# Right-angle speed reducer, 10:1

**Who needs it and why**
Builders of conveyors, roll drives and packaging machines need to bring a motor's speed down to a tenth and turn the drive through a right angle. The unit hangs under the machine frame, often above the goods.

**Duty**
- Motor: 2.5 hp (1.86 kW) at 1,750 rpm through a coupling, in either direction, two shifts a day without pause.
- Ratio exactly 10:1, so that linked machines stay in step.
- A sprocket on the output shaft pulls down with up to 2,500 N at the middle of its hub.
- Free play at the output: 0.75° at most.

**What it must fit**
- Input end 11/16 in with a 3/16 in keyway, for a hub 35 mm long.
- Output end 1 1/8 in with a 1/4 in keyway, for a hub 45 mm long, flush with the shaft end. One output end only.
- Shaft ends and keyways to ANSI B17.1.
- Overhead frame with four 5/16 in bolts on a 146 mm square.

**Limits**
- Room, with shaft ends and fittings: 260 mm along the input shaft, 230 mm along the output shaft, 260 mm high.
- Mass: 15 kg at most, without oil.
- Dusty rooms up to 40 °C, with no forced air.
- No oil may drip on the goods. A shaft that starts to leak must be put right on site without taking out the gears.

**Volume and cost**
- 1,000 a year.
- Factory cost at most US$300 each, with tooling spread over three years.

# The design

**What the motor and sprocket ask**

The motor gives 10.2 N m. At an assumed efficiency of 90% the output gives 10.2 × 10 × 0.9 = 92 N m at 175 rpm, and 186 W stays behind as heat. The sprocket adds a downward pull of up to 2,500 N.

**Turning the corner in 260 mm**

A bevel pair followed by a helical pair would waste less power. It needs four gears, three shafts and six bearings, which works against the US$300 aim. A worm does the job with one pair, two shafts and four bearings.

With a gear pitch radius of 40.5 mm, the tooth force is 92 / 0.0405 = 2,270 N. A cylindrical worm would share that between about two teeth. If the worm is waisted to follow the gear, its 28 mm of thread spans 42° of the gear. At 12° per tooth, three or four teeth carry. For the same load on each tooth, a two-tooth contact needs 1.5 times the radius, about 61 mm. With the same clearances that adds 41 mm of height, and the unit would stand 258 mm high, with 2 mm to spare. But the gear and its two carriers, each 41 mm wider, would add about 0.9 and 1.5 kg, and 13.1 + 2.4 = 15.5 kg is over the limit even before the case grows. So I take the hourglass worm, at 50.8 mm centres.

Three starts and 30 teeth give exactly 10:1. The lead angle is about 21°, so the load can drive the worm backwards.

**Worm above, oil below**

A worm under the gear would run submerged at 1,750 rpm, with its seal under oil and above the goods. I put it on top. The oil level port is centred 3 mm below the gear's axis, and the gear carries oil up to the mesh.

The price is that the worm bearings stand above the oil. The worm throws oil at a pitched roof, which sheds it into a trough on each end wall. A 6.6 mm hole, a slot and a cross hole lead it behind each bearing cup. These bearings go in greased for the first start.

**Worm against bronze**

The flanks slide at about 2 m/s, so the pair is nitrided 42CrMo4 steel on CuSn12 bronze. Bronze is the weaker metal, so its teeth take 55% of the pitch and the thread 45%. One tooth carries about 2,270 / 3 = 757 N. Acting at the tip, 4.2 mm above the root, on a section 4.5 × 16 mm, that bends it to 59 MPa against a yield of about 150 MPa, and the real root is thicker.

The worm's root is 15.8 mm across at the waist. The mesh forces bend it with about 41 N m, or 106 MPa, against a yield above 650 MPa.

The gear is pressed on a C45 output shaft with 0.04 mm of grip, and keyed.

**Setting the mesh with shims**

Worm thrust reverses with the motor, so each shaft runs in two taper roller bearings: 32005 on the worm and 30206 on the output. Their cups sit in four separate carriers. Under each flange lie three polyester leaves of 0.25, 0.13 and 0.08 mm. The total sets the end play, and moving a leaf from one side to the other centres the worm or gear. With sealant, the leaves are also the gasket.

Spigots locate the carriers in 54 and 92 mm bores. The larger bore also lets the 86 mm gear in, with 3 mm to spare all round.

**A case from one core**

The case has a closed oil room with troughs and bosses inside. A metal core could not be drawn out of it, and a welded box would need many plates. Sand casting in grey iron makes it with one core and a modest pattern, which suits 1,000 a year and the cost aim. The mould parts across the middle of the worm axis, so the three fins on each side run along the draw, with 1° of draft.

Walls are 6.5 mm, thinning to 5.6 mm with the draft. Each further millimetre on some 0.05 m² of wall would add about 0.36 kg, so I stay thin to leave room under the 15 kg limit for castings that come out heavy. Each pair of bores is finished in one pass, so that they line up.

**Hanging it up**

Two feet of 1 1/4 in steel angle are sawn and drilled, which needs no pattern. Two long 3/8 in bolts pass through both feet and both lug bars. At 30 N m each bolt pulls 30 / (0.2 × 0.00953) = 15.7 kN. With friction of 0.2 each lug grips 3.1 kN. The worst lug needs 2.3 kN: 1.76 from the sprocket pull, 0.47 from the output torque and 0.08 from weight and input torque. Paint is kept off the gripping faces. A cast strut between the bars surrounds both bolts and takes their squeeze in line: 15.7 kN on about 230 mm² of iron close round each bolt is 68 MPa of compression. A strut that stopped short of the bolts would leave an estimated 50 to 60 MPa of steady tension in the iron, above my usual 25 MPa. Only 3 mm of iron lies between each bolt hole and the nameplate's face, so the holes are drilled from both sides.

The case has no lower lug bars. Nothing would use them, and without a strut they could not take the long bolts. They would add 85 cm³ of iron, about 0.6 kg, and shed only some 0.1 W/K more.

**Making and buying**

The carriers are sand cast, then turned. The worm is turned from heat-treated bar, its threads are milled on five axes, and its journals are ground after nitriding. The gear is chill cast, turned and broached, and its teeth are milled, because a straight hob cannot cut them. Worm and gear are lapped together and stay a pair. The output shaft is turned and ground, the spacer is parted from tube, and the shims are die cut.

Bearings, seals, wear sleeves, the gear key, fasteners and pipe fittings are bought.

**Order of assembly**

1. Press the cups into the carriers and the cones onto the worm.
2. Slide the worm through its bore, then fit shims and carriers and measure the end play.
3. Press the gear onto the keyed output shaft, slip on the spacer and press on the cones.
4. Pass this set in low, under the worm, and lift it into mesh.
5. Fit the gear carriers, then move shims until the contact pattern is central.
6. Fit sleeves, seals and plugs, test for leaks, and bolt on the feet.

**Check against the brief**

- *Ratio:* met, 30 / 3.
- *2.5 hp, either way:* met for steady bending of tooth and worm, by the sums above. Fatigue at both roots, flank wear and bearing life have to be worked out before release, then tested along with efficiency.
- *40 °C room without pause:* missed. I estimate 2.6 W/K from case and frame, so 186 W lifts the oil 72 K, to 112 °C. My limit is 93 °C. Full power holds up to about 21 °C; at 40 °C the limit is 1.8 hp unless air is blown over the case. The case must get more fins, to shed at least 186 / 53 = 3.5 W/K in still air; their size has to be worked out, and they may use up the 1.9 kg left under the mass limit. Efficiency and heat loss are both guesses, so a heat run with these fins on must confirm this.
- *Dust:* missed. The seals have no dust lip and the breather is a plain open hole. The seals must get a dust lip and the breather a filter.
- *Sprocket pull:* the shaft is met for yield; 2,500 N at 66 mm bends the 30 mm seat to 62 MPa, against some 300 MPa for C45. Its fatigue at the shoulder, the feet's bending and the scatter in their bolts' grip still need sums; then the feet are to be tested.
- *Free play:* met. The accepted limits are 0.35 mm of backlash and 0.10 mm of worm end play, which make 0.64° at 40.5 mm, against 0.75°.
- *Shaft ends:* met, 17.46 and 28.57 mm across with 4.76 and 6.35 mm keyways, and 39 and 53.5 mm long for hubs of 35 and 45 mm.
- *Frame bolts:* met, 8.7 mm holes on 146 × 146 mm.
- *Room:* met by the model, 228 × 203 × 217 mm in 260 × 230 × 260 mm; to be checked again with the added fins and the breather filter, which has only 4 mm more height before it meets the frame.
- *Mass:* open. The model has 13.1 kg; with the added fins it has to be worked out again, and must stay within 15 kg.
- *No drips:* to be tested, at 0.3 bar. The lower edge of the output seal stands below the oil level.
- *Leaks cured on site:* met. Once the oil is drained, seal and sleeve come out from outside, over shaft ends thinner than the sleeves' 20 and 30 mm seats.
- *Cost:* not costed. The single gear pair, sand castings and stock-angle feet serve it. It must be priced against US$300, with tooling spread over 3,000 units.

Weak spots:
- A load that can run back needs a brake.
- The foot bolts squeeze the strut in line, but some steady tension may be left where it joins the case. That has still to be worked out against my usual 25 MPa, and is to be tested.
- With all spigot fits at their loosest, the centres can shift 0.05 to 0.06 mm, at least twice what I want. Closer spigot fits must bring that down to half or less; the contact check then has to confirm it.

The model that follows lacks the added fins, dust lips, breather filter and closer fits. I won't release it until it has them.

design.py (build123d, millimetres) builds the pieces and their assembly, and ends with product, the parts list, where each made piece names the folder of its shop programs. Its other words: bodies: what moves as one, the first standing still; joins: how the copies of a body hold; joints: a tree, each at 0 in the pose drawn; couples: gears, screws, belts and cables; order: each copy with the way it comes from, and how far; show: about six seconds of the product at work; stands: false if it is held, hung or bolted down; mounted: what a wall, door or bench holds; yearly: how many are made in a year; spec: the ratings, loads, sizes and flows of such a product; fills: oil, gas, sand, potting or vacuum in a vessel, not drawn.

FILE: design.py
"""Double-enveloping worm speed reducer: 10:1, 2 in centres, 2.5 hp at 1750 rpm, piped to hang from its feet."""
from functools import cache
from math import asin, atan2, cos, hypot, pi, radians, sin, sqrt, tan

from build123d import *


# Layout
CENTRES = 50.8
GEAR_Z = 71
WORM_Z = GEAR_Z + CENTRES
WORM_FACE, GEAR_FACE = 63.5, 46  # carrier faces, from the middle
WORM_BORE, GEAR_BORE = 54, 92
THICK, MEDIUM, THIN = 0.25, 0.13, 0.08  # shim leaves of 0.010, 0.005 and 0.003 in
SHIM, SHIM_PLAY = THICK + MEDIUM + THIN, 0.4  # the nominal pack; other mixes of leaves change it in steps of 0.03
END_PLAY = 0.08  # of the worm; the output bearings are set to a preload of 0 to 0.05
INPUT_TURN = 25

# Gear set: in the middle plane the flanks are straight and tangent to one base circle
STARTS, TEETH = 3, 30
RATIO = TEETH / STARTS
PITCH_R, BASE_R = 40.5, 16
ADDENDUM, DEDENDUM, ROOT_R = 1.8, 2.4, 1
TOOTH_SHARE, BACKLASH = 0.55, 0.28
THREAD_HALF, MESH_HALF, THREAD_END, NECK_D, SHOULDER_D = 14, 18, 20, 21, 30
ENTRY_RELIEF, RELIEF_FROM, RELIEF_AT = 0.1, 16, 26  # the thread thins toward its ends, between these degrees from the waist
GEAR_D, GEAR_W, HUB_D, HUB_W, HUB_BORE = 86, 16, 50, 36, 32

# Threads as (major diameter, pitch): UNC to ASME B1.1, NPT to ASME B1.20.1
UNC_5_16, UNC_3_8 = (7.94, 1.411), (9.53, 1.588)
NPT_1_4, NPT_3_8 = (13.4, 1.411), (16.8, 1.411)  # tapped with a 1:16 taper, and drawn plain at the middle of the engaged length

# Housing: parted at x = 0 and drawn along x
DRAFT, STOCK, BLEND, SMALL_BLEND = 1, 3, 3, 2
BODY_X, BODY_Y, BODY_LOW, BODY_TOP, BODY_R, TOP_R, EDGE_R = 58, 37, 0, 191.5, 20, 6, 4
WALL, EAVES_Z, RIDGE_Z, EAVES_R = 6.5, 183, 193, 8
COLLAR_X, BOSS_X, BOSS_Y, BOSS_R = 46, 41.5, 26, 8  # collars round the worm bores and bosses behind the carrier screws
BAR_X, BAR_IN, BAR_OUT, BAR_H, BAR_R = 61, 33, 53, 22, 9.5
BAR_Z, BOLT_X, BOLT_HOLE = 197, 49, 9.9
FIN_X, FIN_Y, FIN_Z, FIN_PITCH, FINS = 51.5, 52, 145.5, 14.5, 3
FIN_ROOT_Y, FIN_ROOT, FIN_TIP, FIN_R, FIN_EDGE = 31, 8, 5.6, 6, 1.5
PAD_X, PAD_W, PAD_Z = 40, 58, 205  # the pad clears the foot bolts' holes by 3
STRUT_X, STRUT_Z, GUSSET_Y, GUSSET_Z, GUSSET_RISE = 42.5, 200, 44, 181, 7  # they brace the bars against the foot bolts
PORT_Y, FILL_Z, LEVEL_Z, DRAIN_Z = 22, 173, 68, 18
FILL_BOSS, SMALL_BOSS = 25, 21
BOSS_WEB = (17, 161)  # a web closes the crevice above the barrel
TAP_DRILL, TAP_LEAD = 6.6, 2.2

# Oil ways: the worm throws oil at the pitched roof, which sheds it into a trough on each end wall;
# a hole and a slot lead it through the carrier's spigot to the seal and the rollers' small ends
TROUGH_X, TROUGH_Z, TROUGH_LIP, TROUGH_WALL = 29, 148, 162, 5
FEED_R, FEED_DEPTH, FEED_SLOT, SLOT_DEPTH, OIL_HOLE = 35, 19, 6, 5, 4

# End ports as (side, y, z); the spare ones serve other mounting positions
FILL_PORTS, LEVEL_PORTS, DRAIN_PORTS = ([(side, y, z) for side in (1, -1)] for y, z in ((-PORT_Y, FILL_Z), (0, LEVEL_Z), (PORT_Y, DRAIN_Z)))
SIDE_PORT, SPOT_D = (41.5, -41, 129), 16
LEVEL_SPOT_D, LEVEL_SINK = 20, 2.5
PORT_DRILL = {NPT_1_4: 11.1, NPT_3_8: 14.75}  # for 7/16 and 37/64 in
PORT_TAP, PORT_DEPTH = 17.5, 21  # a taper tap's tip is this deep when its gauge plane is at the mouth

# Taper roller bearings to ISO 355
WORM_BEARING = dict(bore=25, od=47, width=15, cone=15, cup=11.5, rollers=19, roller=5.2, race=15.996, lean=13.995, apex=-65.17, reach=74.429)
GEAR_BEARING = dict(bore=30, od=62, width=17.25, cone=16, cup=14, rollers=16, roller=7.5, race=13.856, lean=11.927, apex=-100.123, reach=111.295)

# Carriers: z runs outward from the flange's seat
# The spigots hold the centre distance: h6 in H7 at the gear, g6 at the worm, where the pressed cup swells the thin wall
SCREW_HOLE, SCREWS = 8.5, 4
CUP_GRIP = 0.02
WORM_CARRIER = dict(d=86, flange=8, circle=70, start=45, seal=38, shaft=20,
                    screw=22.2, bore=WORM_BORE, play=0.02, spigot=18, hub=None, cup_z=-6, shoulder=42, floor=2, bearing=WORM_BEARING)
GEAR_CARRIER = dict(d=124, flange=6.5, circle=107, start=0, seal=52, shaft=30,
                    screw=19.05, bore=GEAR_BORE, play=0.01, spigot=6, hub=76, cup_z=1, shoulder=55, floor=4, bearing=GEAR_BEARING)
INPUT_BOSS, LABEL_BOSS = (53, 49, 7), (87, 83, 3)  # diameter at foot and top, height
OUTPUT_BOSS = (70, 64, 7.5)

# Shafts: ends and keyways to ANSI B17.1
INPUT_D, INPUT_STEP, INPUT_END, INPUT_KEY, INPUT_KEYWAY = 17.46, 82, 121, 4.76, 31
OUTPUT_D, OUTPUT_STEP, OUTPUT_END, OUTPUT_KEY, OUTPUT_KEYWAY = 28.57, 64.5, 118, 6.35, 44
CONE_GRIP, GEAR_GRIP, SPACER_D, COLLAR_D = 0.02, 0.04, 40, 38
KEY_L, KEY_Z, PILOT_D, PILOT_Z = 28.6, -3, 31.9, -13  # the gear slides over a pilot onto its key before the press fit grips
WORM_CONE = WORM_FACE + SHIM + WORM_CARRIER["cup_z"] - WORM_BEARING["width"] - END_PLAY / 2
GEAR_CONE = GEAR_FACE + SHIM + GEAR_CARRIER["cup_z"] - GEAR_BEARING["width"]
WORM_TAIL, OUTPUT_TAIL = 64, 47.5
SEAL_W, SLEEVE_L, SLEEVE_T = 7, 12, 1
SEAL_DEPTH, SEAL_STEP, SEAL_LEAD = 7.5, 1, 0.35  # seal seats to DIN 3760, with a stop and a lead-in

# Feet: 1 1/4 x 3/16 in angle
FOOT_L, FOOT_LEG, FOOT_T, FOOT_TIP, FOOT_TOE = 177.8, 31.75, 4.76, 6.3, 51
FOOT_BOLT, FOOT_HOLE, FOOT_HOLE_X, FOOT_HOLE_Y = 20, 8.7, 73, 20
BOLT_L, BOLT_THREAD, WASHER_T, NUT_H = 139.7, 25.4, 2.2, 8.3  # both feet lie on the plain shank

# Plates and fittings
PLATE, PLATE_R, PIN_GRID, PIN_D, PIN_L, PIN_HOLE = (76, 54, 0.5), 2, (69, 47), 2, 5, 2.3
LABEL, TAG, FILM = (59, 59, 4), (22, 14, 3), 0.2  # width, height, corner radius
TAG_Z = 40
ELBOW_OUT, ELBOW_UP, ELBOW_BEND, PIPE_IN = 30, 26, 15, 8
# Plugs as (thread, thread left outside, across flats, head height, sides)
BREATHER, FILLER_PLUG = (NPT_3_8, 5, 11.1, 9, 4), (NPT_3_8, 3, 11.1, 9, 4)
LEVEL_PLUG, PIPE_PLUG = (NPT_1_4, 8, 14.3, 5, 6), (NPT_1_4, 3, 9.5, 7, 4)

ON_BASE = (Align.CENTER, Align.CENTER, Align.MIN)
HANGING = (Align.CENTER, Align.CENTER, Align.MAX)


def turned(outline):
    """A solid of revolution about z from corners (radius, z) or (radius, z, fillet)."""
    with BuildPart() as solid:
        with BuildSketch(Plane.XZ) as section:
            Polygon(*[corner[:2] for corner in outline], align=None)
            for r, z, radius in (corner for corner in outline if len(corner) == 3):
                fillet(section.vertices().sort_by_distance((r, z))[0], radius)
        revolve(axis=Axis.Z)
    return solid.part


def drawn_block(y0, y1, z0, z1, length, low_r, top_r, edge_r):
    """A drafted block from the parting along +x, with a rounded end and eased side edges."""
    with BuildPart() as block:
        with BuildSketch(Plane.YZ), Locations(((y0 + y1) / 2, (z0 + z1) / 2)):
            Rectangle(y1 - y0, z1 - z0)
        extrude(amount=length, taper=DRAFT)
        for z, radius in ((z0, low_r), (z1, top_r)):
            fillet(block.edges().filter_by(Axis.Y).sort_by_distance((length, y0, z))[0], radius)
        sides = block.faces().sort_by(Axis.Y)
        fillet([e for e in sides[0].edges() + sides[-1].edges() if e.center().X > 1], edge_r)
    return block.part


def fin():
    with BuildPart() as rib:
        with BuildSketch(Plane.YZ):
            Polygon((FIN_ROOT_Y, -FIN_ROOT / 2), (FIN_Y, -FIN_TIP / 2), (FIN_Y, FIN_TIP / 2), (FIN_ROOT_Y, FIN_ROOT / 2), align=None)
        extrude(amount=FIN_X, taper=DRAFT)
        fillet(rib.edges().group_by(Axis.X)[-1].sort_by(Axis.Y)[-1], FIN_R)
        fillet([e for e in rib.edges() if e.center().X > 1 and e.center().Y > BODY_Y and abs(e.center().Z) > 1], FIN_EDGE)
    return rib.part


def blended(base, feature, radius):
    """A feature joined to the half casting, with a fillet along its root."""
    with BuildPart() as joined:
        add(base)
        add(feature)
        fillet([e for e in joined.edges(Select.NEW) if e.center().X > 0.5], radius)
    return joined.part


@cache
def housing_outside():
    """The outside of the casting, with stock on the faces that are machined."""
    end = Plane.YZ.offset(WORM_FACE + STOCK)
    body = drawn_block(-BODY_Y, BODY_Y, BODY_LOW, BODY_TOP, BODY_X, BODY_R, TOP_R, EDGE_R)
    bar = drawn_block(BAR_IN, BAR_OUT + STOCK, BAR_Z - BAR_H / 2, BAR_Z + BAR_H / 2, BAR_X, BAR_R, BAR_R, STOCK)
    # widens the strut to surround the foot bolts, 1 mm inside the bars' outline
    sheath = drawn_block(-GUSSET_Y, GUSSET_Y, BAR_Z - BAR_H / 2 + 1, BAR_Z + BAR_H / 2 - 1, BAR_X - 1, BAR_R - 1, BAR_R - 1, 1)
    strut = drawn_block(-GUSSET_Y, GUSSET_Y, BODY_TOP - EDGE_R, STRUT_Z, STRUT_X, SMALL_BLEND, SMALL_BLEND, 1)
    fins = [Pos(Z=FIN_Z + k * FIN_PITCH) * fin() for k in range(FINS)]
    with BuildPart() as barrel:
        with BuildSketch(end), Locations((0, WORM_Z)):
            Circle(WORM_CARRIER["d"] / 2)
        extrude(amount=-end.origin.X, taper=-DRAFT)
    with BuildPart() as drum:
        with BuildSketch(Plane.YZ), Locations((0, GEAR_Z)):
            Rectangle(2 * (GEAR_FACE + STOCK + 1), 2 * GEAR_Z)
        extrude(amount=end.origin.X, taper=DRAFT)
        with Locations((0, 0, GEAR_Z)):
            Cylinder(GEAR_CARRIER["d"] / 2, 200, rotation=(90, 0, -90), mode=Mode.INTERSECT)
    with BuildPart() as bosses:
        with BuildSketch(end):
            for z, d in ((FILL_Z, FILL_BOSS), (DRAIN_Z, SMALL_BOSS)):
                with Locations((PORT_Y, z)):
                    Circle(d / 2)
        extrude(amount=-20, taper=-DRAFT)
    rounds = blended(blended(body, barrel.part, BLEND), drum.part, BLEND)
    pieces = [blended(rounds, fins, SMALL_BLEND), blended([blended(body, bosses.part, SMALL_BLEND), strut], bar, SMALL_BLEND)]
    with BuildPart() as casting:
        add(pieces)
        add(sheath)
        with BuildSketch(Plane.YZ), Locations((0, PAD_Z + STOCK)):  # nameplate pad
            Rectangle(PAD_W, 12, align=(Align.CENTER, Align.MAX))
        extrude(amount=PAD_X, taper=DRAFT)
        with BuildSketch(Plane.YZ):  # gusset from the top fin to the bar
            low, high = FIN_Z + (FINS - 1) * FIN_PITCH, GUSSET_Z + GUSSET_RISE
            Polygon((FIN_ROOT_Y, low), (GUSSET_Y, low), (GUSSET_Y, GUSSET_Z), (GUSSET_Y + GUSSET_RISE, high), (FIN_ROOT_Y, BODY_TOP), align=None)
        extrude(amount=FIN_X, taper=DRAFT)
        with BuildSketch(end), Locations(BOSS_WEB):
            Circle(WALL)
        extrude(amount=-12, taper=-DRAFT)
        split(bisect_by=Plane.ZX)
        mirror(about=Plane.ZX)
        mirror(about=Plane.YZ)
    return casting.part


def inner_boss(r, height):
    """A boss with its top on z = 0 and a foot that flares into the wall."""
    return turned([(0, 0), (r, 0, SMALL_BLEND), (r + 0.5, height - 2), (r + 6.5, height + 4), (0, height + 4)])


@cache
def housing_core():
    """The oil room and the two cored bores."""
    x, y, low = BODY_X - WALL, BODY_Y - WALL, BODY_LOW + WALL
    gear_boss, worm_boss, collar = inner_boss(BOSS_R, y - BOSS_Y), inner_boss(BOSS_R, x - BOSS_X), inner_boss(WORM_BORE / 2 + WALL, x - COLLAR_X)
    with BuildPart() as core:
        with BuildSketch(Plane.XZ) as room:
            Polygon((-x, low), (x, low), (x, EAVES_Z), (0, RIDGE_Z), (-x, EAVES_Z), align=None)
            fillet(room.vertices().sort_by(Axis.Y)[2:], EAVES_R)
            fillet(room.vertices().sort_by(Axis.Y)[:2], BODY_R - WALL)
        extrude(amount=y, both=True)
        fillet(core.edges().filter_by(Plane.XZ), EDGE_R)
        with BuildSketch(Plane.XZ) as troughs:
            inside, bed = TROUGH_X + TROUGH_WALL, TROUGH_Z + TROUGH_WALL
            Polygon((TROUGH_X, TROUGH_Z), (BODY_X, TROUGH_Z), (BODY_X, bed), (inside, bed), (inside, TROUGH_LIP), (TROUGH_X, TROUGH_LIP), align=None)
            fillet(troughs.vertices(), SMALL_BLEND)
            mirror(about=Plane.YZ)
        extrude(amount=BODY_Y, both=True, mode=Mode.SUBTRACT)
        for side in (-1, 1):
            with Locations(Pos(Z=low - GEAR_Z) * gear_face(side, BOSS_Y - GEAR_FACE)):  # runs the lowest boss into the floor
                add(gear_boss, mode=Mode.SUBTRACT)
            with Locations(gear_face(side, BOSS_Y - GEAR_FACE)), screw_circle(GEAR_CARRIER):
                add(gear_boss, mode=Mode.SUBTRACT)
            with Locations(end_face(side, 0, WORM_Z, BOSS_X - WORM_FACE)), screw_circle(WORM_CARRIER):
                add(worm_boss, mode=Mode.SUBTRACT)
            with Locations(end_face(side, 0, WORM_Z, COLLAR_X - WORM_FACE)):
                add(collar, mode=Mode.SUBTRACT)
        with Locations(Pos(Z=GEAR_Z) * Rot(X=90)):
            Cylinder(GEAR_BORE / 2 - STOCK, 2 * BAR_OUT)
            Cylinder(GEAR_BORE / 2 + 0.3, 2 * BOSS_Y)  # lets the boring bar through
        with Locations(Pos(Z=WORM_Z) * Rot(Y=90)):
            Cylinder(WORM_BORE / 2 - STOCK, 2 * (WORM_FACE + STOCK))
            Cylinder(WORM_BORE / 2 + 0.3, 2 * COLLAR_X)
    return core.part


def end_face(side, y, z, out=0):
    """A place on the right (1) or left (-1) end of the housing, with z pointing outward."""
    return Pos(side * (WORM_FACE + out), y, z) * Rot(Y=90 * side)


def gear_face(side, out=0):
    """The back (1) or front (-1) carrier face, with z pointing outward."""
    return Pos(0, side * (GEAR_FACE + out), GEAR_Z) * Rot(X=-90 * side)


def screw_circle(carrier):
    return PolarLocations(carrier["circle"] / 2, SCREWS, carrier["start"])


def tapped_hole(d, drill, tap_depth, depth):
    return turned([(0, 0), (d / 2, 0), (d / 2, -tap_depth), (drill / 2, -tap_depth), (drill / 2, -depth), (0, -depth)])


def screw_depths(size):
    """How deep a carrier screw's hole is tapped and drilled."""
    tip = size["screw"] - size["flange"] - SHIM
    return round(tip + TAP_LEAD, 1), round(tip + 2 * TAP_LEAD, 1)


def make_housing():
    gear_screw, worm_screw = (tapped_hole(UNC_5_16[0], TAP_DRILL, *screw_depths(size)) for size in (GEAR_CARRIER, WORM_CARRIER))
    small, large = (tapped_hole(thread[0], drill, PORT_TAP, PORT_DEPTH) for thread, drill in PORT_DRILL.items())
    outside, core = housing_outside(), housing_core()
    with BuildPart() as housing:
        add(outside)
        add(core, mode=Mode.SUBTRACT)
        Box(2 * WORM_FACE, 2 * BAR_OUT, 500, mode=Mode.INTERSECT)
        with Locations((0, 0, PAD_Z)):
            Box(2 * BODY_X, PAD_W + 2, 10, align=ON_BASE, mode=Mode.SUBTRACT)
        with Locations(gear_face(1), gear_face(-1)):
            Cylinder(GEAR_CARRIER["d"] / 2 + 0.5, 10, align=ON_BASE, mode=Mode.SUBTRACT)
            Hole(GEAR_BORE / 2, GEAR_FACE)
            with screw_circle(GEAR_CARRIER):
                add(gear_screw, mode=Mode.SUBTRACT)
        with Locations(end_face(1, 0, WORM_Z), end_face(-1, 0, WORM_Z)):
            Hole(WORM_BORE / 2, WORM_FACE)
            with screw_circle(WORM_CARRIER):
                add(worm_screw, mode=Mode.SUBTRACT)
        with Locations([end_face(side, 0, WORM_Z + FEED_R) * Rot(Z=90 - 90 * side) for side in (1, -1)]):  # oil feeds
            Hole(TAP_DRILL / 2, FEED_DEPTH)
            Box(FEED_R, FEED_SLOT, SLOT_DEPTH, align=(Align.MIN, Align.CENTER, Align.MAX), mode=Mode.SUBTRACT)
        with Locations([end_face(*port) for port in FILL_PORTS]):
            add(large, mode=Mode.SUBTRACT)
        with Locations(Pos(SIDE_PORT) * Rot(X=90)):
            Cylinder(SPOT_D / 2, 10, align=ON_BASE, mode=Mode.SUBTRACT)
            add(small, mode=Mode.SUBTRACT)
        with Locations([end_face(*port, -LEVEL_SINK) for port in LEVEL_PORTS]):
            Cylinder(LEVEL_SPOT_D / 2, 10, align=ON_BASE, mode=Mode.SUBTRACT)
            add(small, mode=Mode.SUBTRACT)
        with Locations([end_face(*port) for port in DRAIN_PORTS]):
            add(small, mode=Mode.SUBTRACT)
        with Locations(Plane.XZ), Locations([(x, BAR_Z) for x in (-BOLT_X, BOLT_X)]):
            Hole(BOLT_HOLE / 2)
        with Locations((0, 0, PAD_Z)), GridLocations(*PIN_GRID, 2, 2):
            Hole(PIN_D / 2, PIN_L + 1)
    return housing.part


def carrier_outline(size, boss, is_open):
    """Three runs of corners: the spigot side and the outer side, each from its end to the rim, and the bore from its mouth."""
    rim, spigot, cup = size["d"] / 2, (size["bore"] - size["play"]) / 2, (size["bearing"]["od"] - CUP_GRIP) / 2
    seat, seal, shoulder, flange = size["cup_z"], size["seal"] / 2, size["shoulder"] / 2, size["flange"]
    mouth, top = seat - size["bearing"]["cup"] - 0.5, flange + (boss[2] if boss else 0)
    hub = [(size["hub"] / 2 - 1, mouth), (size["hub"] / 2, -size["spigot"])] if size["hub"] else []
    inner = hub + [(spigot - 0.8, -size["spigot"]), (spigot, 0.8 - size["spigot"]), (spigot, 0), (rim, 0)]
    outer = ([(boss[1] / 2, top, 1.5), (boss[0] / 2, flange, 1.5)] if boss else []) + [(rim, flange, 1)]
    throat, stop = seal - SEAL_STEP, top - SEAL_DEPTH
    floor = size["floor"]  # leaves room for a puller's claws behind the cup
    seal_seat = [(shoulder - 1, floor), (throat, floor), (throat, stop), (seal, stop), (seal, top - 1), (seal + SEAL_LEAD, top)]
    beyond = seal_seat if is_open else [(shoulder - 0.5, floor, SMALL_BLEND), (0, floor)]
    return inner, outer, [(cup + 0.5, mouth), (cup, mouth + 0.5), (cup, seat), (shoulder, seat)] + beyond


def oil_holes(size):
    """Places on a worm carrier's spigot, with z pointing outward: one meets the feed whichever way it is bolted on."""
    places = PolarLocations(size["bore"] / 2, SCREWS) if size is WORM_CARRIER else []
    return [at * Pos(Z=size["cup_z"] / 2) * Rot(Y=90) for at in places]


def carrier(size, boss, is_open):
    inner, outer, bore = carrier_outline(size, boss, is_open)
    with BuildPart() as cover:
        add(turned(inner + outer[::-1] + ([] if is_open else [(0, outer[0][1])]) + bore[::-1]))
        with screw_circle(size):
            Hole(SCREW_HOLE / 2)
        for at in oil_holes(size):
            with Locations(at):
                Hole(OIL_HOLE / 2, size["bore"] - size["shoulder"])
    return cover.part


def make_open_worm_carrier():
    return carrier(WORM_CARRIER, INPUT_BOSS, True)


def make_blind_worm_carrier():
    return carrier(WORM_CARRIER, None, False)


def make_open_gear_carrier():
    return carrier(GEAR_CARRIER, OUTPUT_BOSS, True)


def make_blind_gear_carrier():
    return carrier(GEAR_CARRIER, LABEL_BOSS, False)


def shim(size, thickness):
    with BuildPart() as leaf:
        with BuildSketch():
            Circle(size["d"] / 2)
            Circle((size["bore"] + SHIM_PLAY) / 2, mode=Mode.SUBTRACT)
            with screw_circle(size):
                Circle(SCREW_HOLE / 2, mode=Mode.SUBTRACT)
        extrude(amount=thickness)
    return leaf.part


def make_worm_shim():
    return shim(WORM_CARRIER, THICK)


def make_medium_worm_shim():
    return shim(WORM_CARRIER, MEDIUM)


def make_thin_worm_shim():
    return shim(WORM_CARRIER, THIN)


def make_gear_shim():
    return shim(GEAR_CARRIER, THICK)


def make_medium_gear_shim():
    return shim(GEAR_CARRIER, MEDIUM)


def make_thin_gear_shim():
    return shim(GEAR_CARRIER, THIN)


def half_tooth(radius):
    """Half the angle of a gear tooth in the middle plane, in radians, before backlash."""
    return TOOTH_SHARE * pi / TEETH + asin(BASE_R / radius) - asin(BASE_R / PITCH_R)


def keyway_floor(d, key):
    """From the shaft's axis: the keyway is half a key deep at its sides."""
    return (sqrt(d**2 - key**2) - key) / 2


FLANK_PLAY = BACKLASH / 4 / PITCH_R
WAIST_R = CENTRES - PITCH_R + ADDENDUM
CREST_R = CENTRES - sqrt((PITCH_R - ADDENDUM)**2 - THREAD_HALF**2)
THROAT_R = CENTRES - PITCH_R - ADDENDUM
THROAT_HALF = sqrt(THROAT_R**2 - (CENTRES - GEAR_D / 2)**2)


def worm_outline(side):
    """Two runs of corners from the input (1) or blind (-1) end in to the hourglass: the journal and the neck."""
    seat, sleeve, r = (WORM_BEARING["bore"] + CONE_GRIP) / 2, (WORM_CARRIER["shaft"] + CONE_GRIP) / 2, INPUT_D / 2
    end = [(r - 0.8, INPUT_END), (r, INPUT_END - 0.8), (r, INPUT_STEP), (sleeve - 0.5, INPUT_STEP), (sleeve, INPUT_STEP - 1), (sleeve, WORM_TAIL)]
    journal = [(seat - 0.5, WORM_TAIL), (seat, WORM_TAIL - 0.8), (seat, WORM_CONE)]
    neck = [(SHOULDER_D / 2, WORM_CONE), (SHOULDER_D / 2, WORM_CONE - 4), (NECK_D / 2, THREAD_END), (CREST_R, THREAD_HALF + 1), (CREST_R, THREAD_HALF)]
    return [[(r, side * z) for r, z in run] for run in (end + journal if side > 0 else journal, neck)]


def entry_relief(angle):
    """How much each flank of the thread is eased that many degrees from the waist, in radians of the gear."""
    return ENTRY_RELIEF / PITCH_R * (max(abs(angle) - RELIEF_FROM, 0) / (RELIEF_AT - RELIEF_FROM))**2


def thread_groove():
    """The room that one gear tooth sweeps through the turning worm."""
    with BuildPart() as groove:
        for angle in range(-34, 35, 2):
            corners = [(r, side * (half_tooth(r) + FLANK_PLAY + entry_relief(angle))) for side in (1, -1) for r in (PITCH_R + side * DEDENDUM, PITCH_R - side * DEDENDUM)]
            with BuildSketch(Rot(Z=RATIO * angle) * Pos(X=CENTRES) * Rot(Y=angle) * Rot(X=90)) as tooth:
                Polygon(*[(-r * cos(a), r * sin(a)) for r, a in corners[::-1]], align=None)
                fillet(tooth.vertices().group_by(Axis.X)[0], ROOT_R)
        loft()
    return groove.part


def make_worm():
    groove = thread_groove()
    front, back = (journal + neck for journal, neck in (worm_outline(1), worm_outline(-1)))
    with BuildPart() as worm:
        with BuildSketch(Plane.XZ):
            with BuildLine():
                Polyline(*front[::-1], (0, INPUT_END), (0, -WORM_TAIL), *back)
                ThreePointArc(back[-1], (WAIST_R, 0), front[-1])
            make_face()
        revolve(axis=Axis.Z)
        for k in range(STARTS):
            add(groove, rotation=(0, 0, 360 * k / STARTS), mode=Mode.SUBTRACT)
        with BuildSketch(Plane.ZY.offset(keyway_floor(INPUT_D, INPUT_KEY))), Locations((INPUT_END, 0)):
            SlotOverall(2 * INPUT_KEYWAY, INPUT_KEY)
        extrude(amount=INPUT_KEY, mode=Mode.SUBTRACT)
    return worm.part


def gap_flank(radius, z, side):
    """A point of the gear's flank: the farthest that the thread reaches there on its way through the mesh."""
    reach = []
    for x in range(-MESH_HALF, MESH_HALF + 1):
        below = CENTRES - sqrt(radius**2 - x**2)
        height = CENTRES - hypot(z, below)
        half_thread = pi / TEETH - half_tooth(hypot(x, height)) + FLANK_PLAY
        reach.append(side * (asin(x / radius) - atan2(x, height) + atan2(z, below) / RATIO) + half_thread)
    return Vector(radius * cos(max(reach)), side * radius * sin(max(reach)))


def tooth_gap():
    """Two like halves meet in the middle plane, where each flank has its standing line of contact."""
    steps = [k / 6 for k in range(7)]
    with BuildPart() as gap:
        for station in range(9):
            z = station * (GEAR_W + 0.4) / 16
            low = PITCH_R - ADDENDUM + CREST_R - sqrt(CREST_R**2 - z**2)
            radii = [low + (GEAR_D / 2 + 0.5 - low) * k for k in steps]
            left, right = ([gap_flank(r, z, side) for r in radii] for side in (1, -1))
            with BuildSketch(Plane.XY.offset(z)):
                with BuildLine():
                    add([Edge.make_spline(flank, parameters=steps) for flank in (left, right)])
                    SagittaArc(left[0], right[0], ADDENDUM - DEDENDUM)
                    Line(right[-1], left[-1])
                make_face()
        add(loft(), rotation=(180, 0, 0))
    return gap.part


GEAR_SIDE = [(HUB_D / 2 - 1, HUB_W / 2), (HUB_D / 2, GEAR_W / 2 + 2), (HUB_D / 2 + 2, GEAR_W / 2), (GEAR_D / 2 - 1, GEAR_W / 2), (GEAR_D / 2, GEAR_W / 2 - 1), (GEAR_D / 2, THROAT_HALF)]
HUB_KEYWAY = keyway_floor(HUB_BORE, OUTPUT_KEY) + OUTPUT_KEY + 0.15


def make_gear():
    gap = tooth_gap()
    side = [(HUB_BORE / 2, HUB_W / 2 - 0.8), (HUB_BORE / 2 + 0.8, HUB_W / 2), *GEAR_SIDE]
    with BuildPart() as gear:
        with BuildSketch(Plane.XZ):
            with BuildLine():
                Polyline(*side[::-1], *[(r, -z) for r, z in side])
                ThreePointArc((GEAR_D / 2, -THROAT_HALF), (PITCH_R + ADDENDUM, 0), (GEAR_D / 2, THROAT_HALF))
            make_face()
        revolve(axis=Axis.Z)
        with PolarLocations(0, TEETH):
            add(gap, mode=Mode.SUBTRACT)
        Box(HUB_KEYWAY, OUTPUT_KEY, HUB_W, align=(Align.MIN, Align.CENTER, Align.CENTER), mode=Mode.SUBTRACT)
    return gear.part


def output_outline():
    """Two runs of corners, from the extended and from the blind end in to the rim of the collar."""
    seat, r, hub, pilot = (GEAR_BEARING["bore"] + CONE_GRIP) / 2, OUTPUT_D / 2, (HUB_BORE + GEAR_GRIP) / 2, PILOT_D / 2
    extended = [(r - 1, OUTPUT_END), (r, OUTPUT_END - 1), (r, OUTPUT_STEP), (seat, OUTPUT_STEP - 2), (seat, GEAR_CONE), (COLLAR_D / 2, GEAR_CONE)]
    blind = [(seat - 0.5, -OUTPUT_TAIL), (seat, 0.8 - OUTPUT_TAIL), (seat, 1 - GEAR_CONE), (pilot, 3.5 - GEAR_CONE),
             (pilot, PILOT_Z - 1), (hub, PILOT_Z), (hub, HUB_W / 2), (COLLAR_D / 2, HUB_W / 2)]
    return extended, blind


def make_output_shaft():
    extended, blind = output_outline()
    with BuildPart() as shaft:
        with BuildSketch(Plane.XZ):
            Polygon((0, -OUTPUT_TAIL), *blind, *extended[::-1], (0, OUTPUT_END), align=None)
        revolve(axis=Axis.Z)
        with BuildSketch(Plane.YZ.offset(keyway_floor(HUB_BORE, OUTPUT_KEY))), Locations((0, KEY_Z)):
            SlotCenterToCenter(KEY_L, OUTPUT_KEY, rotation=90)
        with BuildSketch(Plane.YZ.offset(keyway_floor(OUTPUT_D, OUTPUT_KEY))), Locations((0, OUTPUT_END)):
            SlotOverall(2 * OUTPUT_KEYWAY, OUTPUT_KEY, rotation=90)
        extrude(amount=OUTPUT_KEY, mode=Mode.SUBTRACT)
    return shaft.part


SPACER_L, SPACER_BORE = GEAR_CONE - HUB_W / 2, HUB_BORE + 0.15


def make_gear_spacer():
    with BuildPart() as spacer:
        Cylinder(SPACER_D / 2, SPACER_L, align=ON_BASE)
        Hole(SPACER_BORE / 2)
    return spacer.part


def make_foot():
    """The heel of the angle lies on the x axis, with the sole on z = 0."""
    with BuildPart() as foot:
        with BuildSketch(Plane.XZ):
            Polygon((0, 0), (FOOT_L / 2, 0), (FOOT_L / 2, FOOT_TIP), (FOOT_TOE, FOOT_LEG), (0, FOOT_LEG), align=None)
            mirror(about=Plane.YZ)
            with Locations((-BOLT_X, FOOT_BOLT), (BOLT_X, FOOT_BOLT)):
                Circle(BOLT_HOLE / 2, mode=Mode.SUBTRACT)
        extrude(amount=-FOOT_T)
        Box(FOOT_L, FOOT_LEG, FOOT_T, align=(Align.CENTER, Align.MIN, Align.MIN))
        with Locations((-FOOT_HOLE_X, FOOT_HOLE_Y), (FOOT_HOLE_X, FOOT_HOLE_Y)):
            Hole(FOOT_HOLE / 2)
    return foot.part


def make_nameplate():
    with BuildPart() as plate:
        with BuildSketch():
            RectangleRounded(*PLATE[:2], PLATE_R)
            with GridLocations(*PIN_GRID, 2, 2):
                Circle(PIN_HOLE / 2, mode=Mode.SUBTRACT)
        extrude(amount=PLATE[2])
    return plate.part


def sticker(size):
    with BuildPart() as film:
        with BuildSketch():
            RectangleRounded(*size)
        extrude(amount=FILM)
    return film.part


def make_caution_label():
    return sticker(LABEL)


def make_level_tag():
    return sticker(TAG)


# Bought parts


def make_cup(size):
    r, slope = size["od"] / 2, tan(radians(size["race"]))
    race = [(0.04 + (z - size["apex"]) * slope, z) for z in (size["cup"], 0)]
    return turned([(r - 1, 0), (r, 1), (r, size["cup"]), *race])


def make_cone(size):
    """The inner ring with its rollers and cage; z = 0 is the cup's back."""
    r, back, width, roller = size["bore"] / 2, size["width"], size["cone"], size["roller"]
    taper, lean = radians(size["race"] - size["lean"]), radians(size["lean"])
    low, high, long = back - 0.87 * width, back - 0.19 * width, 0.68 * width
    r_low, r_high = ((z - size["apex"]) * tan(lean - taper) + 0.05 for z in (low, high))
    cage = [((z - size["apex"]) * tan(lean) + out * roller, z) for out, z in ((0.1, low - 1), (0.22, low - 1), (0.22, high + 1), (0.1, high + 1))]
    with BuildPart() as cone:
        with BuildSketch(Plane.XZ):
            Polygon((r, back - width), (r_low + 0.12 * roller, back - width), (r_low + 0.12 * roller, low), (r_low, low), (r_high, high),
                    (r_high + 0.35 * roller, high), (r_high + 0.35 * roller, back), (r + 1, back), (r, back - 1), align=None)
            Polygon(*cage, align=None)
        revolve(axis=Axis.Z)
        with PolarLocations(0, size["rollers"]), Locations(Pos(Z=size["apex"]) * Rot(Y=size["lean"]) * Pos(Z=size["reach"])):
            Cone((size["reach"] - long / 2) * tan(taper), (size["reach"] + long / 2) * tan(taper), long)
    return cone.part


def make_sleeve(size):
    """A flanged wear sleeve; its outer end is z = 0."""
    r = size["shaft"] / 2
    return turned([(r, 0), (r, -SLEEVE_L), (r + 3, -SLEEVE_L), (r + 3, SLEEVE_T - SLEEVE_L), (r + SLEEVE_T, SLEEVE_T - SLEEVE_L), (r + SLEEVE_T, -1.6), (r + 0.2, 0)])


def make_seal(size):
    """A lip seal of DIN 3760 form A, as it sits in its bore and on its sleeve; its air side is z = 0."""
    r, rim = size["shaft"] / 2 + SLEEVE_T, size["seal"] / 2
    with BuildPart() as seal:
        with BuildSketch(Plane.XZ):
            Polygon((r + 1.5, -0.6), (r + 1.4, -2), (r, -5), (r + 1.6, -6.6), (r + 2.5, -6.2), (r + 2.1, -5.3), (r + 2.1, -2), (rim - 2, -2),
                    (rim - 2, -SEAL_W), (rim - 0.5, -SEAL_W), (rim, 0.7 - SEAL_W), (rim, -0.7), (rim - 0.5, 0), (rim - 2.5, 0), (rim - 3, -0.6), align=None)
            with Locations((r + 2.4, -4.6)):  # garter spring
                Circle(0.5)
        revolve(axis=Axis.Z)
    return seal.part


def make_key():
    with BuildPart() as key:
        Box(OUTPUT_KEY, OUTPUT_KEY, KEY_L, align=(Align.MIN, Align.CENTER, Align.CENTER))
        chamfer(key.edges(), 0.3)
    return key.part


def spanner_head(flats, height, sides):
    with BuildPart() as head:
        with BuildSketch():
            RegularPolygon(flats / 2, sides, major_radius=False, rotation=180 / sides)
        extrude(amount=height)
        Cone(flats / 2 + 2 * height, 0.49 * flats, height, align=ON_BASE, mode=Mode.INTERSECT)
    return head.part


def make_bolt(thread, length):
    """A hexagon cap screw to ASME B18.2.1."""
    d = thread[0]
    head = spanner_head(*{UNC_5_16: (12.7, 5.2), UNC_3_8: (14.3, 6)}[thread], 6)
    with BuildPart() as bolt:
        Cylinder(d / 2, length, align=HANGING)
        chamfer(bolt.edges().sort_by(Axis.Z)[0], 0.7)
        add(head)
    return bolt.part


def make_nut():
    head = spanner_head(14.3, NUT_H, 6)
    with BuildPart() as nut:
        add(head)
        Hole(UNC_3_8[0] / 2)
    return nut.part


def make_lock_washer():
    with BuildPart() as washer:
        Cylinder(9.05, WASHER_T, align=ON_BASE)
        Hole(5.1)
        with Locations(Location((7, 0, WASHER_T / 2), (30, 0, 0))):
            Box(6, 0.5, 10, mode=Mode.SUBTRACT)
    return washer.part


def make_plug(thread, proud, flats, height, sides, vented=False):
    """A pipe plug; z = 0 is the mouth of its port."""
    head = spanner_head(flats, height, sides)
    with BuildPart() as plug:
        with Locations((0, 0, proud)):
            Cylinder(thread[0] / 2, proud + PIPE_IN, align=HANGING)
            chamfer(plug.edges().filter_by(GeomType.CIRCLE).sort_by(Axis.Z)[0], 0.8)
            add(head)
        if vented:
            with Locations((0, 0, proud + height / 2)):
                Cylinder(1.5, 30, align=HANGING, mode=Mode.SUBTRACT)
                Cylinder(1, 30, rotation=(90, 0, 0), mode=Mode.SUBTRACT)
    return plug.part


def make_elbow():
    """A street elbow: the male end points to -z from the port's mouth, the female end to +x."""
    r, bend = NPT_3_8[0] / 2, ELBOW_BEND
    centre = Pos(bend, 0, ELBOW_OUT - bend)
    with BuildPart() as elbow:
        for angle, radius in ((0, r), (30, 9.2), (60, 10.6), (90, 12)):
            with BuildSketch(centre * Rot(Y=angle) * Pos(X=-bend)):
                Circle(radius)
        loft()
        with Locations((0, 0, -PIPE_IN)):
            Cylinder(r, PIPE_IN + ELBOW_OUT - bend, align=ON_BASE)
            Cylinder(5, PIPE_IN + ELBOW_OUT - bend, align=ON_BASE, mode=Mode.SUBTRACT)
        with BuildSketch(centre * Pos(X=-bend)):
            Circle(5)
        revolve(axis=Axis(centre.position, (0, 1, 0)), revolution_arc=90, mode=Mode.SUBTRACT)
        with Locations(ELBOW_MOUTH):
            Cylinder(12, ELBOW_UP - bend, align=HANGING)
            Cylinder(13.3, 5.5, align=HANGING)
            Hole(r, ELBOW_UP - bend)
    return elbow.part

ELBOW_MOUTH = Pos(ELBOW_UP, 0, ELBOW_OUT) * Rot(Y=90)
INPUT_SEAL, OUTPUT_SEAL = Pos(Z=WORM_CARRIER["flange"] + INPUT_BOSS[2]), Pos(Z=GEAR_CARRIER["flange"] + OUTPUT_BOSS[2])
SOLE_Z, FOOT_Y = BAR_Z + FOOT_BOLT, BAR_OUT + FOOT_T

if __name__ == "__main__":
    on_worm = Pos(Z=WORM_Z) * Rot(X=INPUT_TURN) * Rot(Y=90)
    on_gear = Pos(Z=GEAR_Z) * Rot(Y=-INPUT_TURN / RATIO) * Rot(X=-90)
    right, left = (end_face(side, 0, WORM_Z, SHIM) for side in (1, -1))
    back, front = (gear_face(side, SHIM) for side in (1, -1))
    both_ways = (Rot(), Rot(X=180))
    worm_shim, medium_worm_shim, thin_worm_shim = make_worm_shim(), make_medium_worm_shim(), make_thin_worm_shim()
    gear_shim, medium_gear_shim, thin_gear_shim = make_gear_shim(), make_medium_gear_shim(), make_thin_gear_shim()
    worm_cup, worm_cone, gear_cup, gear_cone = (make(size) for size in (WORM_BEARING, GEAR_BEARING) for make in (make_cup, make_cone))
    worm_screw, gear_screw = (make_bolt(UNC_5_16, size["screw"]) for size in (WORM_CARRIER, GEAR_CARRIER))
    foot, bolt, nut, washer = make_foot(), make_bolt(UNC_3_8, BOLT_L), make_nut(), make_lock_washer()
    small_plug = make_plug(*PIPE_PLUG)
    pin = turned([(0, -PIN_L), (0.75, -PIN_L), (PIN_D / 2, 0.6 - PIN_L), (PIN_D / 2, 0), (1.75, 0), (1.4, 0.65), (0.7, 1.1), (0, 1.2)])
    assembly = Compound(children=[
        Location() * make_housing(),  # Housing-1
        on_worm * make_worm(),  # Worm-1
        *[on_worm * way * Pos(Z=-WORM_CONE - WORM_BEARING["width"]) * worm_cone for way in both_ways[::-1]],  # Worm bearing cone
        *[place * Pos(Z=WORM_CARRIER["cup_z"]) * Rot(X=180) * worm_cup for place in (right, left)],  # Worm bearing cup
        *[place * Pos(Z=-SHIM) * worm_shim for place in (right, left)],  # Worm shim
        *[place * Pos(Z=THICK - SHIM) * thin_worm_shim for place in (right, left)],  # Thin worm shim
        *[place * Pos(Z=-MEDIUM) * medium_worm_shim for place in (right, left)],  # Medium worm shim
        right * make_open_worm_carrier(),  # Open worm carrier-1
        left * make_blind_worm_carrier(),  # Blind worm carrier-1
        right * INPUT_SEAL * make_sleeve(WORM_CARRIER),  # Input wear sleeve-1
        right * INPUT_SEAL * make_seal(WORM_CARRIER),  # Input seal-1
        on_gear * make_output_shaft(),  # Output shaft-1
        on_gear * make_gear(),  # Gear-1
        on_gear * Pos(keyway_floor(HUB_BORE, OUTPUT_KEY), 0, KEY_Z) * make_key(),  # Gear key-1
        on_gear * Pos(Z=-GEAR_CONE) * make_gear_spacer(),  # Gear spacer-1
        *[on_gear * way * Pos(Z=-GEAR_CONE - GEAR_BEARING["width"]) * gear_cone for way in both_ways[::-1]],  # Gear bearing cone
        *[place * Pos(Z=GEAR_CARRIER["cup_z"]) * Rot(X=180) * gear_cup for place in (back, front)],  # Gear bearing cup
        *[place * Pos(Z=-SHIM) * gear_shim for place in (back, front)],  # Gear shim
        *[place * Pos(Z=THICK - SHIM) * thin_gear_shim for place in (back, front)],  # Thin gear shim
        *[place * Pos(Z=-MEDIUM) * medium_gear_shim for place in (back, front)],  # Medium gear shim
        back * make_open_gear_carrier(),  # Open gear carrier-1
        front * make_blind_gear_carrier(),  # Blind gear carrier-1
        back * OUTPUT_SEAL * make_sleeve(GEAR_CARRIER),  # Output wear sleeve-1
        back * OUTPUT_SEAL * make_seal(GEAR_CARRIER),  # Output seal-1
        *[place * at * Pos(Z=WORM_CARRIER["flange"]) * worm_screw for place in (right, left) for at in screw_circle(WORM_CARRIER)],  # Long carrier screw
        *[place * at * Pos(Z=GEAR_CARRIER["flange"]) * gear_screw for place in (back, front) for at in screw_circle(GEAR_CARRIER)],  # Carrier screw
        *[Rot(Z=turn) * Pos(0, -BAR_OUT, SOLE_Z) * Rot(X=180) * foot for turn in (0, 180)],  # Foot
        *[Pos(x, -FOOT_Y, BAR_Z) * Rot(X=90) * bolt for x in (-BOLT_X, BOLT_X)],  # Foot bolt
        *[Pos(x, FOOT_Y, BAR_Z) * Rot(X=-90) * washer for x in (-BOLT_X, BOLT_X)],  # Lock washer
        *[Pos(x, FOOT_Y + WASHER_T, BAR_Z) * Rot(X=-90) * nut for x in (-BOLT_X, BOLT_X)],  # Nut
        end_face(*FILL_PORTS[1]) * make_elbow(),  # Elbow-1
        end_face(*FILL_PORTS[1]) * ELBOW_MOUTH * Rot(Z=40) * make_plug(*BREATHER, vented=True),  # Breather plug-1
        end_face(*FILL_PORTS[0]) * Rot(Z=20) * make_plug(*FILLER_PLUG),  # Filler plug-1
        end_face(*LEVEL_PORTS[0], -LEVEL_SINK) * make_plug(*LEVEL_PLUG),  # Level plug-1
        end_face(*LEVEL_PORTS[1], -LEVEL_SINK) * small_plug,  # Pipe plug-1
        *[end_face(*port) * small_plug for port in DRAIN_PORTS],  # Pipe plug
        Pos(SIDE_PORT) * Rot(X=90) * small_plug,  # Pipe plug-4
        Pos(Z=PAD_Z) * make_nameplate(),  # Nameplate-1
        *[Pos(Z=PAD_Z + PLATE[2]) * at * pin for at in GridLocations(*PIN_GRID, 2, 2)],  # Drive pin
        front * Pos(Z=GEAR_CARRIER["flange"] + LABEL_BOSS[2]) * make_caution_label(),  # Caution label-1
        end_face(1, 0, TAG_Z, BODY_X - WORM_FACE) * Rot(Z=90) * make_level_tag(),  # Level tag-1
    ])


def copies(name, last, first=1):
    return [f"{name}-{k}" for k in range(first, last + 1)]


def thread(size, start, end, male=True):
    return {"male": male, "d": size[0], "pitch": size[1], "from": [0, 0, start], "to": [0, 0, end]}


def made(name, material, finish):
    return {name: {"folder": name.lower().replace(" ", "_"), "material": material, "finish": finish}}


def bought(name, material, finish, *threads):
    return {"bought": name, "material": material, "finish": finish, "threads": list(threads)}


def put(names, way, travel):
    return {"put": [names] if isinstance(names, str) else names, "from": way, "travel": travel}


PAINT = "#8f4a30 paint"  # fasteners and fittings are bought bare and painted on the assembled unit
RIGHT, LEFT, BACK, FRONT, UP = [1, 0, 0], [-1, 0, 0], [0, 1, 0], [0, -1, 0], [0, 0, 1]
KEY_WAY = [cos(radians(INPUT_TURN / RATIO)), 0, sin(radians(INPUT_TURN / RATIO))]
CARRIERS = [("Open worm carrier-1", "worm", 1, RIGHT), ("Blind worm carrier-1", "worm", 2, LEFT),
            ("Open gear carrier-1", "gear", 1, BACK), ("Blind gear carrier-1", "gear", 2, FRONT)]


def fit_carrier(k, screw):
    """The shims are also the gasket: each leaf goes on with a film of non-hardening sealant."""
    cover, shaft, n, way = CARRIERS[k]
    return [{"group": f"carrier {k + 1}", "steps": [{"put": [cover]}, put(f"{shaft.title()} bearing cup-{n}", [-v for v in way], 30)]},
            *[put(f"{leaf}{shaft} shim-{n}".capitalize(), way, 90) for leaf in ("", "thin ", "medium ")],
            put(f"@carrier {k + 1}", way, 100), put(copies(screw, SCREWS * n, SCREWS * (n - 1) + 1), way, 30)]


product = {
    "name": "Double-enveloping worm speed reducer, 10:1",
    "yearly": 1000,
    "pieces": {
        **made("Housing", "cast iron", PAINT),
        **made("Open worm carrier", "cast iron", PAINT),
        **made("Blind worm carrier", "cast iron", PAINT),
        **made("Open gear carrier", "cast iron", PAINT),
        **made("Blind gear carrier", "cast iron", PAINT),
        **made("Worm", "alloy steel 42CrMo4", "ground steel"),
        **made("Gear", "bronze CuSn12", "bronze"),
        **made("Output shaft", "steel C45", "ground steel"),
        **made("Gear spacer", "mild steel S235", "bright steel"),
        **made("Worm shim", "PET", "#6b4226 plastic"),
        **made("Medium worm shim", "PET", "#2f4f8f plastic"),
        **made("Thin worm shim", "PET", "#2f6b3f plastic"),
        **made("Gear shim", "PET", "#6b4226 plastic"),
        **made("Medium gear shim", "PET", "#2f4f8f plastic"),
        **made("Thin gear shim", "PET", "#2f6b3f plastic"),
        **made("Foot", "mild steel S235", PAINT),
        **made("Nameplate", "aluminium 5052-H32", "aluminium"),
        **made("Caution label", "PET", "#d8cc20 plastic"),
        **made("Level tag", "PET", "#d8cc20 plastic"),
        "Worm bearing cup": bought("taper roller bearing 32005, 25 x 47 x 15", "bearing steel 100Cr6", "ground steel"),
        "Worm bearing cone": bought("taper roller bearing 32005, 25 x 47 x 15", "bearing steel 100Cr6", "ground steel"),
        "Gear bearing cup": bought("taper roller bearing 30206, 30 x 62 x 17.25", "bearing steel 100Cr6", "ground steel"),
        "Gear bearing cone": bought("taper roller bearing 30206, 30 x 62 x 17.25", "bearing steel 100Cr6", "ground steel"),
        "Input seal": bought("rotary shaft seal 22 x 38 x 7, type A, nbr", "rubber NBR", "#4f7fc0 rubber"),  # both have a steel case and spring
        "Output seal": bought("rotary shaft seal 32 x 52 x 7, type A, nbr", "rubber NBR", "#4f7fc0 rubber"),
        "Input wear sleeve": bought("flanged shaft wear sleeve 20 x 22 x 12, hardened and ground", "stainless steel 420", "ground steel"),
        "Output wear sleeve": bought("flanged shaft wear sleeve 30 x 32 x 12, hardened and ground", "stainless steel 420", "ground steel"),
        "Gear key": bought("square parallel key ANSI B17.1, 1/4 x 1/4 x 1 1/8 in", "steel C45", "bright steel"),
        "Carrier screw": bought("hexagon cap screw 5/16-18 UNC x 3/4 in, grade 5, with thread-locking patch", "bolt steel 23MnB4", PAINT, thread(UNC_5_16, 0, -GEAR_CARRIER["screw"])),
        "Long carrier screw": bought("hexagon cap screw 5/16-18 UNC x 7/8 in, grade 5, with thread-locking patch", "bolt steel 23MnB4", PAINT, thread(UNC_5_16, 0, -WORM_CARRIER["screw"])),
        "Foot bolt": bought("hexagon bolt 3/8-16 UNC x 5 1/2 in, grade 5", "bolt steel 23MnB4", PAINT, thread(UNC_3_8, BOLT_THREAD - BOLT_L, -BOLT_L)),
        "Lock washer": bought("spring lock washer M10, DIN 127 B, 10.2 x 18.1 x 2.2", "spring steel", PAINT),
        "Nut": bought("hexagon nut 3/8-16 UNC", "bolt steel 23MnB4", PAINT, thread(UNC_3_8, 0, NUT_H, False)),
        "Elbow": bought("street elbow 3/8 NPT, malleable iron, class 150", "ductile iron", PAINT, thread(NPT_3_8, 5, -PIPE_IN),
                        thread(NPT_3_8, 0, 0, False) | {"from": [ELBOW_UP, 0, ELBOW_OUT], "to": [ELBOW_BEND, 0, ELBOW_OUT]}),
        "Breather plug": bought("vented square-head pipe plug 3/8 NPT", "mild steel S235", "zinc steel", thread(*BREATHER[:2], -PIPE_IN)),
        "Filler plug": bought("square-head pipe plug 3/8 NPT", "mild steel S235", PAINT, thread(*FILLER_PLUG[:2], -PIPE_IN)),
        "Level plug": bought("hexagon-head pipe plug 1/4 NPT", "brass C360", "brass", thread(*LEVEL_PLUG[:2], -PIPE_IN)),
        "Pipe plug": bought("square-head pipe plug 1/4 NPT", "mild steel S235", PAINT, thread(*PIPE_PLUG[:2], -PIPE_IN)),
        "Drive pin": bought("grooved pin 2 x 5, round head, steel, ISO 8746", "mild steel S235", "brass"),  # brass plated
    },
    "bodies": {
        "frame": ["Housing-1"],
        "worm": ["Worm-1", "Input wear sleeve-1", *copies("Worm bearing cone", 2)],
        "gear": ["Gear-1", "Output shaft-1", "Output wear sleeve-1", "Gear key-1", "Gear spacer-1", *copies("Gear bearing cone", 2)],
    },
    "joins": [
        *[[f"{shaft.title()} bearing cup-{n}", cover, "press"] for cover, shaft, n, _ in CARRIERS],
        *[[name, "Worm-1", "press"] for name in ["Input wear sleeve-1", *copies("Worm bearing cone", 2)]],
        *[[name, "Output shaft-1", "press"] for name in ["Gear-1", "Output wear sleeve-1", *copies("Gear bearing cone", 2)]],
        ["Input seal-1", "Open worm carrier-1", "press"], ["Output seal-1", "Open gear carrier-1", "press"],
        *[[name, "Housing-1", "press"] for name in copies("Drive pin", 4)],
        ["Caution label-1", "Blind gear carrier-1", "glue"], ["Level tag-1", "Housing-1", "glue"],  # self-adhesive
    ],
    "joints": [
        {"name": "input", "type": "hinge", "on": "frame", "moves": "worm", "at": [0, 0, WORM_Z], "axis": RIGHT},
        {"name": "output", "type": "hinge", "on": "frame", "moves": "gear", "at": [0, 0, GEAR_Z], "axis": FRONT},
    ],
    "couples": [{"follows": "output", "drive": "input", "ratio": 1 / RATIO, "between": ["Gear-1", "Worm-1"], "starts": STARTS}],
    "order": [  # each shaft is first fitted on trial to choose its shims
        {"put": ["Housing-1"]},
        # the worm bearings stand above the oil: they go in greased for the first start, and are then fed from the troughs
        {"group": "worm set", "steps": [{"put": ["Worm-1"]}, put("Worm bearing cone-1", RIGHT, 80), put("Worm bearing cone-2", LEFT, 30)]},
        put("@worm set", RIGHT, 140), *fit_carrier(0, "Long carrier screw"), *fit_carrier(1, "Long carrier screw"),
        {"group": "gear set", "steps": [
            {"put": ["Output shaft-1"]}, put("Gear key-1", KEY_WAY, 20), put("Gear-1", FRONT, 70), put("Gear spacer-1", FRONT, 40),
            put("Gear bearing cone-1", BACK, 100), put("Gear bearing cone-2", FRONT, 30)]},
        # the gear passes under the worm and is lifted into mesh
        {"put": ["@gear set"], "path": [[0, 0, -5.2], [0, 15.5, 0], [0, 0, 2.5], [0, 90, 0]]},
        *fit_carrier(2, "Carrier screw"), *fit_carrier(3, "Carrier screw"),
        put("Input wear sleeve-1", RIGHT, 60), put("Input seal-1", RIGHT, 60), put("Output wear sleeve-1", BACK, 80), put("Output seal-1", BACK, 80),
        # all pipe threads go in with sealing compound
        put(["Filler plug-1", "Level plug-1", "Pipe plug-2"], RIGHT, 20), put(["Pipe plug-1", "Pipe plug-3"], LEFT, 20), put("Pipe plug-4", FRONT, 30),
        put("Elbow-1", LEFT, 20), put("Breather plug-1", UP, 20),
        put("Nameplate-1", UP, 20), put(copies("Drive pin", 4), UP, 20),
        put("Foot-1", FRONT, 20), put("Foot-2", BACK, 20), put(copies("Foot bolt", 2), FRONT, 140), put(copies("Lock washer", 2), BACK, 30), put(copies("Nut", 2), BACK, 30),
        put("Caution label-1", FRONT, 10), put("Level tag-1", RIGHT, 20),
    ],
    "show": [{"move": {"input": 1800}, "seconds": 6, "steady": True}],
    "fills": [{"in": "Housing-1", "of": "mineral oil", "litres": 0.3}],  # ISO 680 compounded oil up to the level plug; it ships dry
    "stands": False,
    "mounted": copies("Foot", 2),
    "spec": {
        "mates": [["Worm-1", "keyed shaft 11/16 in"], ["Output shaft-1", "keyed shaft 1 1/8 in"]],
        "work": [{"drive": "input", "by": "motor", "out": "output", "travel": 36, "newtons": 92000, "rated": 10200}],  # bearings and seals take about 2% of it
        "loads": [{"joint": "input", "newton_metres": 10.2}, {"joint": "output", "newton_metres": 92},
                  {"on": "Output shaft-1", "newtons": 2500, "way": [0, 0, -1], "at": [0, OUTPUT_END - OUTPUT_KEYWAY / 2, GEAR_Z]}],  # overhung load
        "size": [228, 203, 217], "grams": 13100,
    },
}
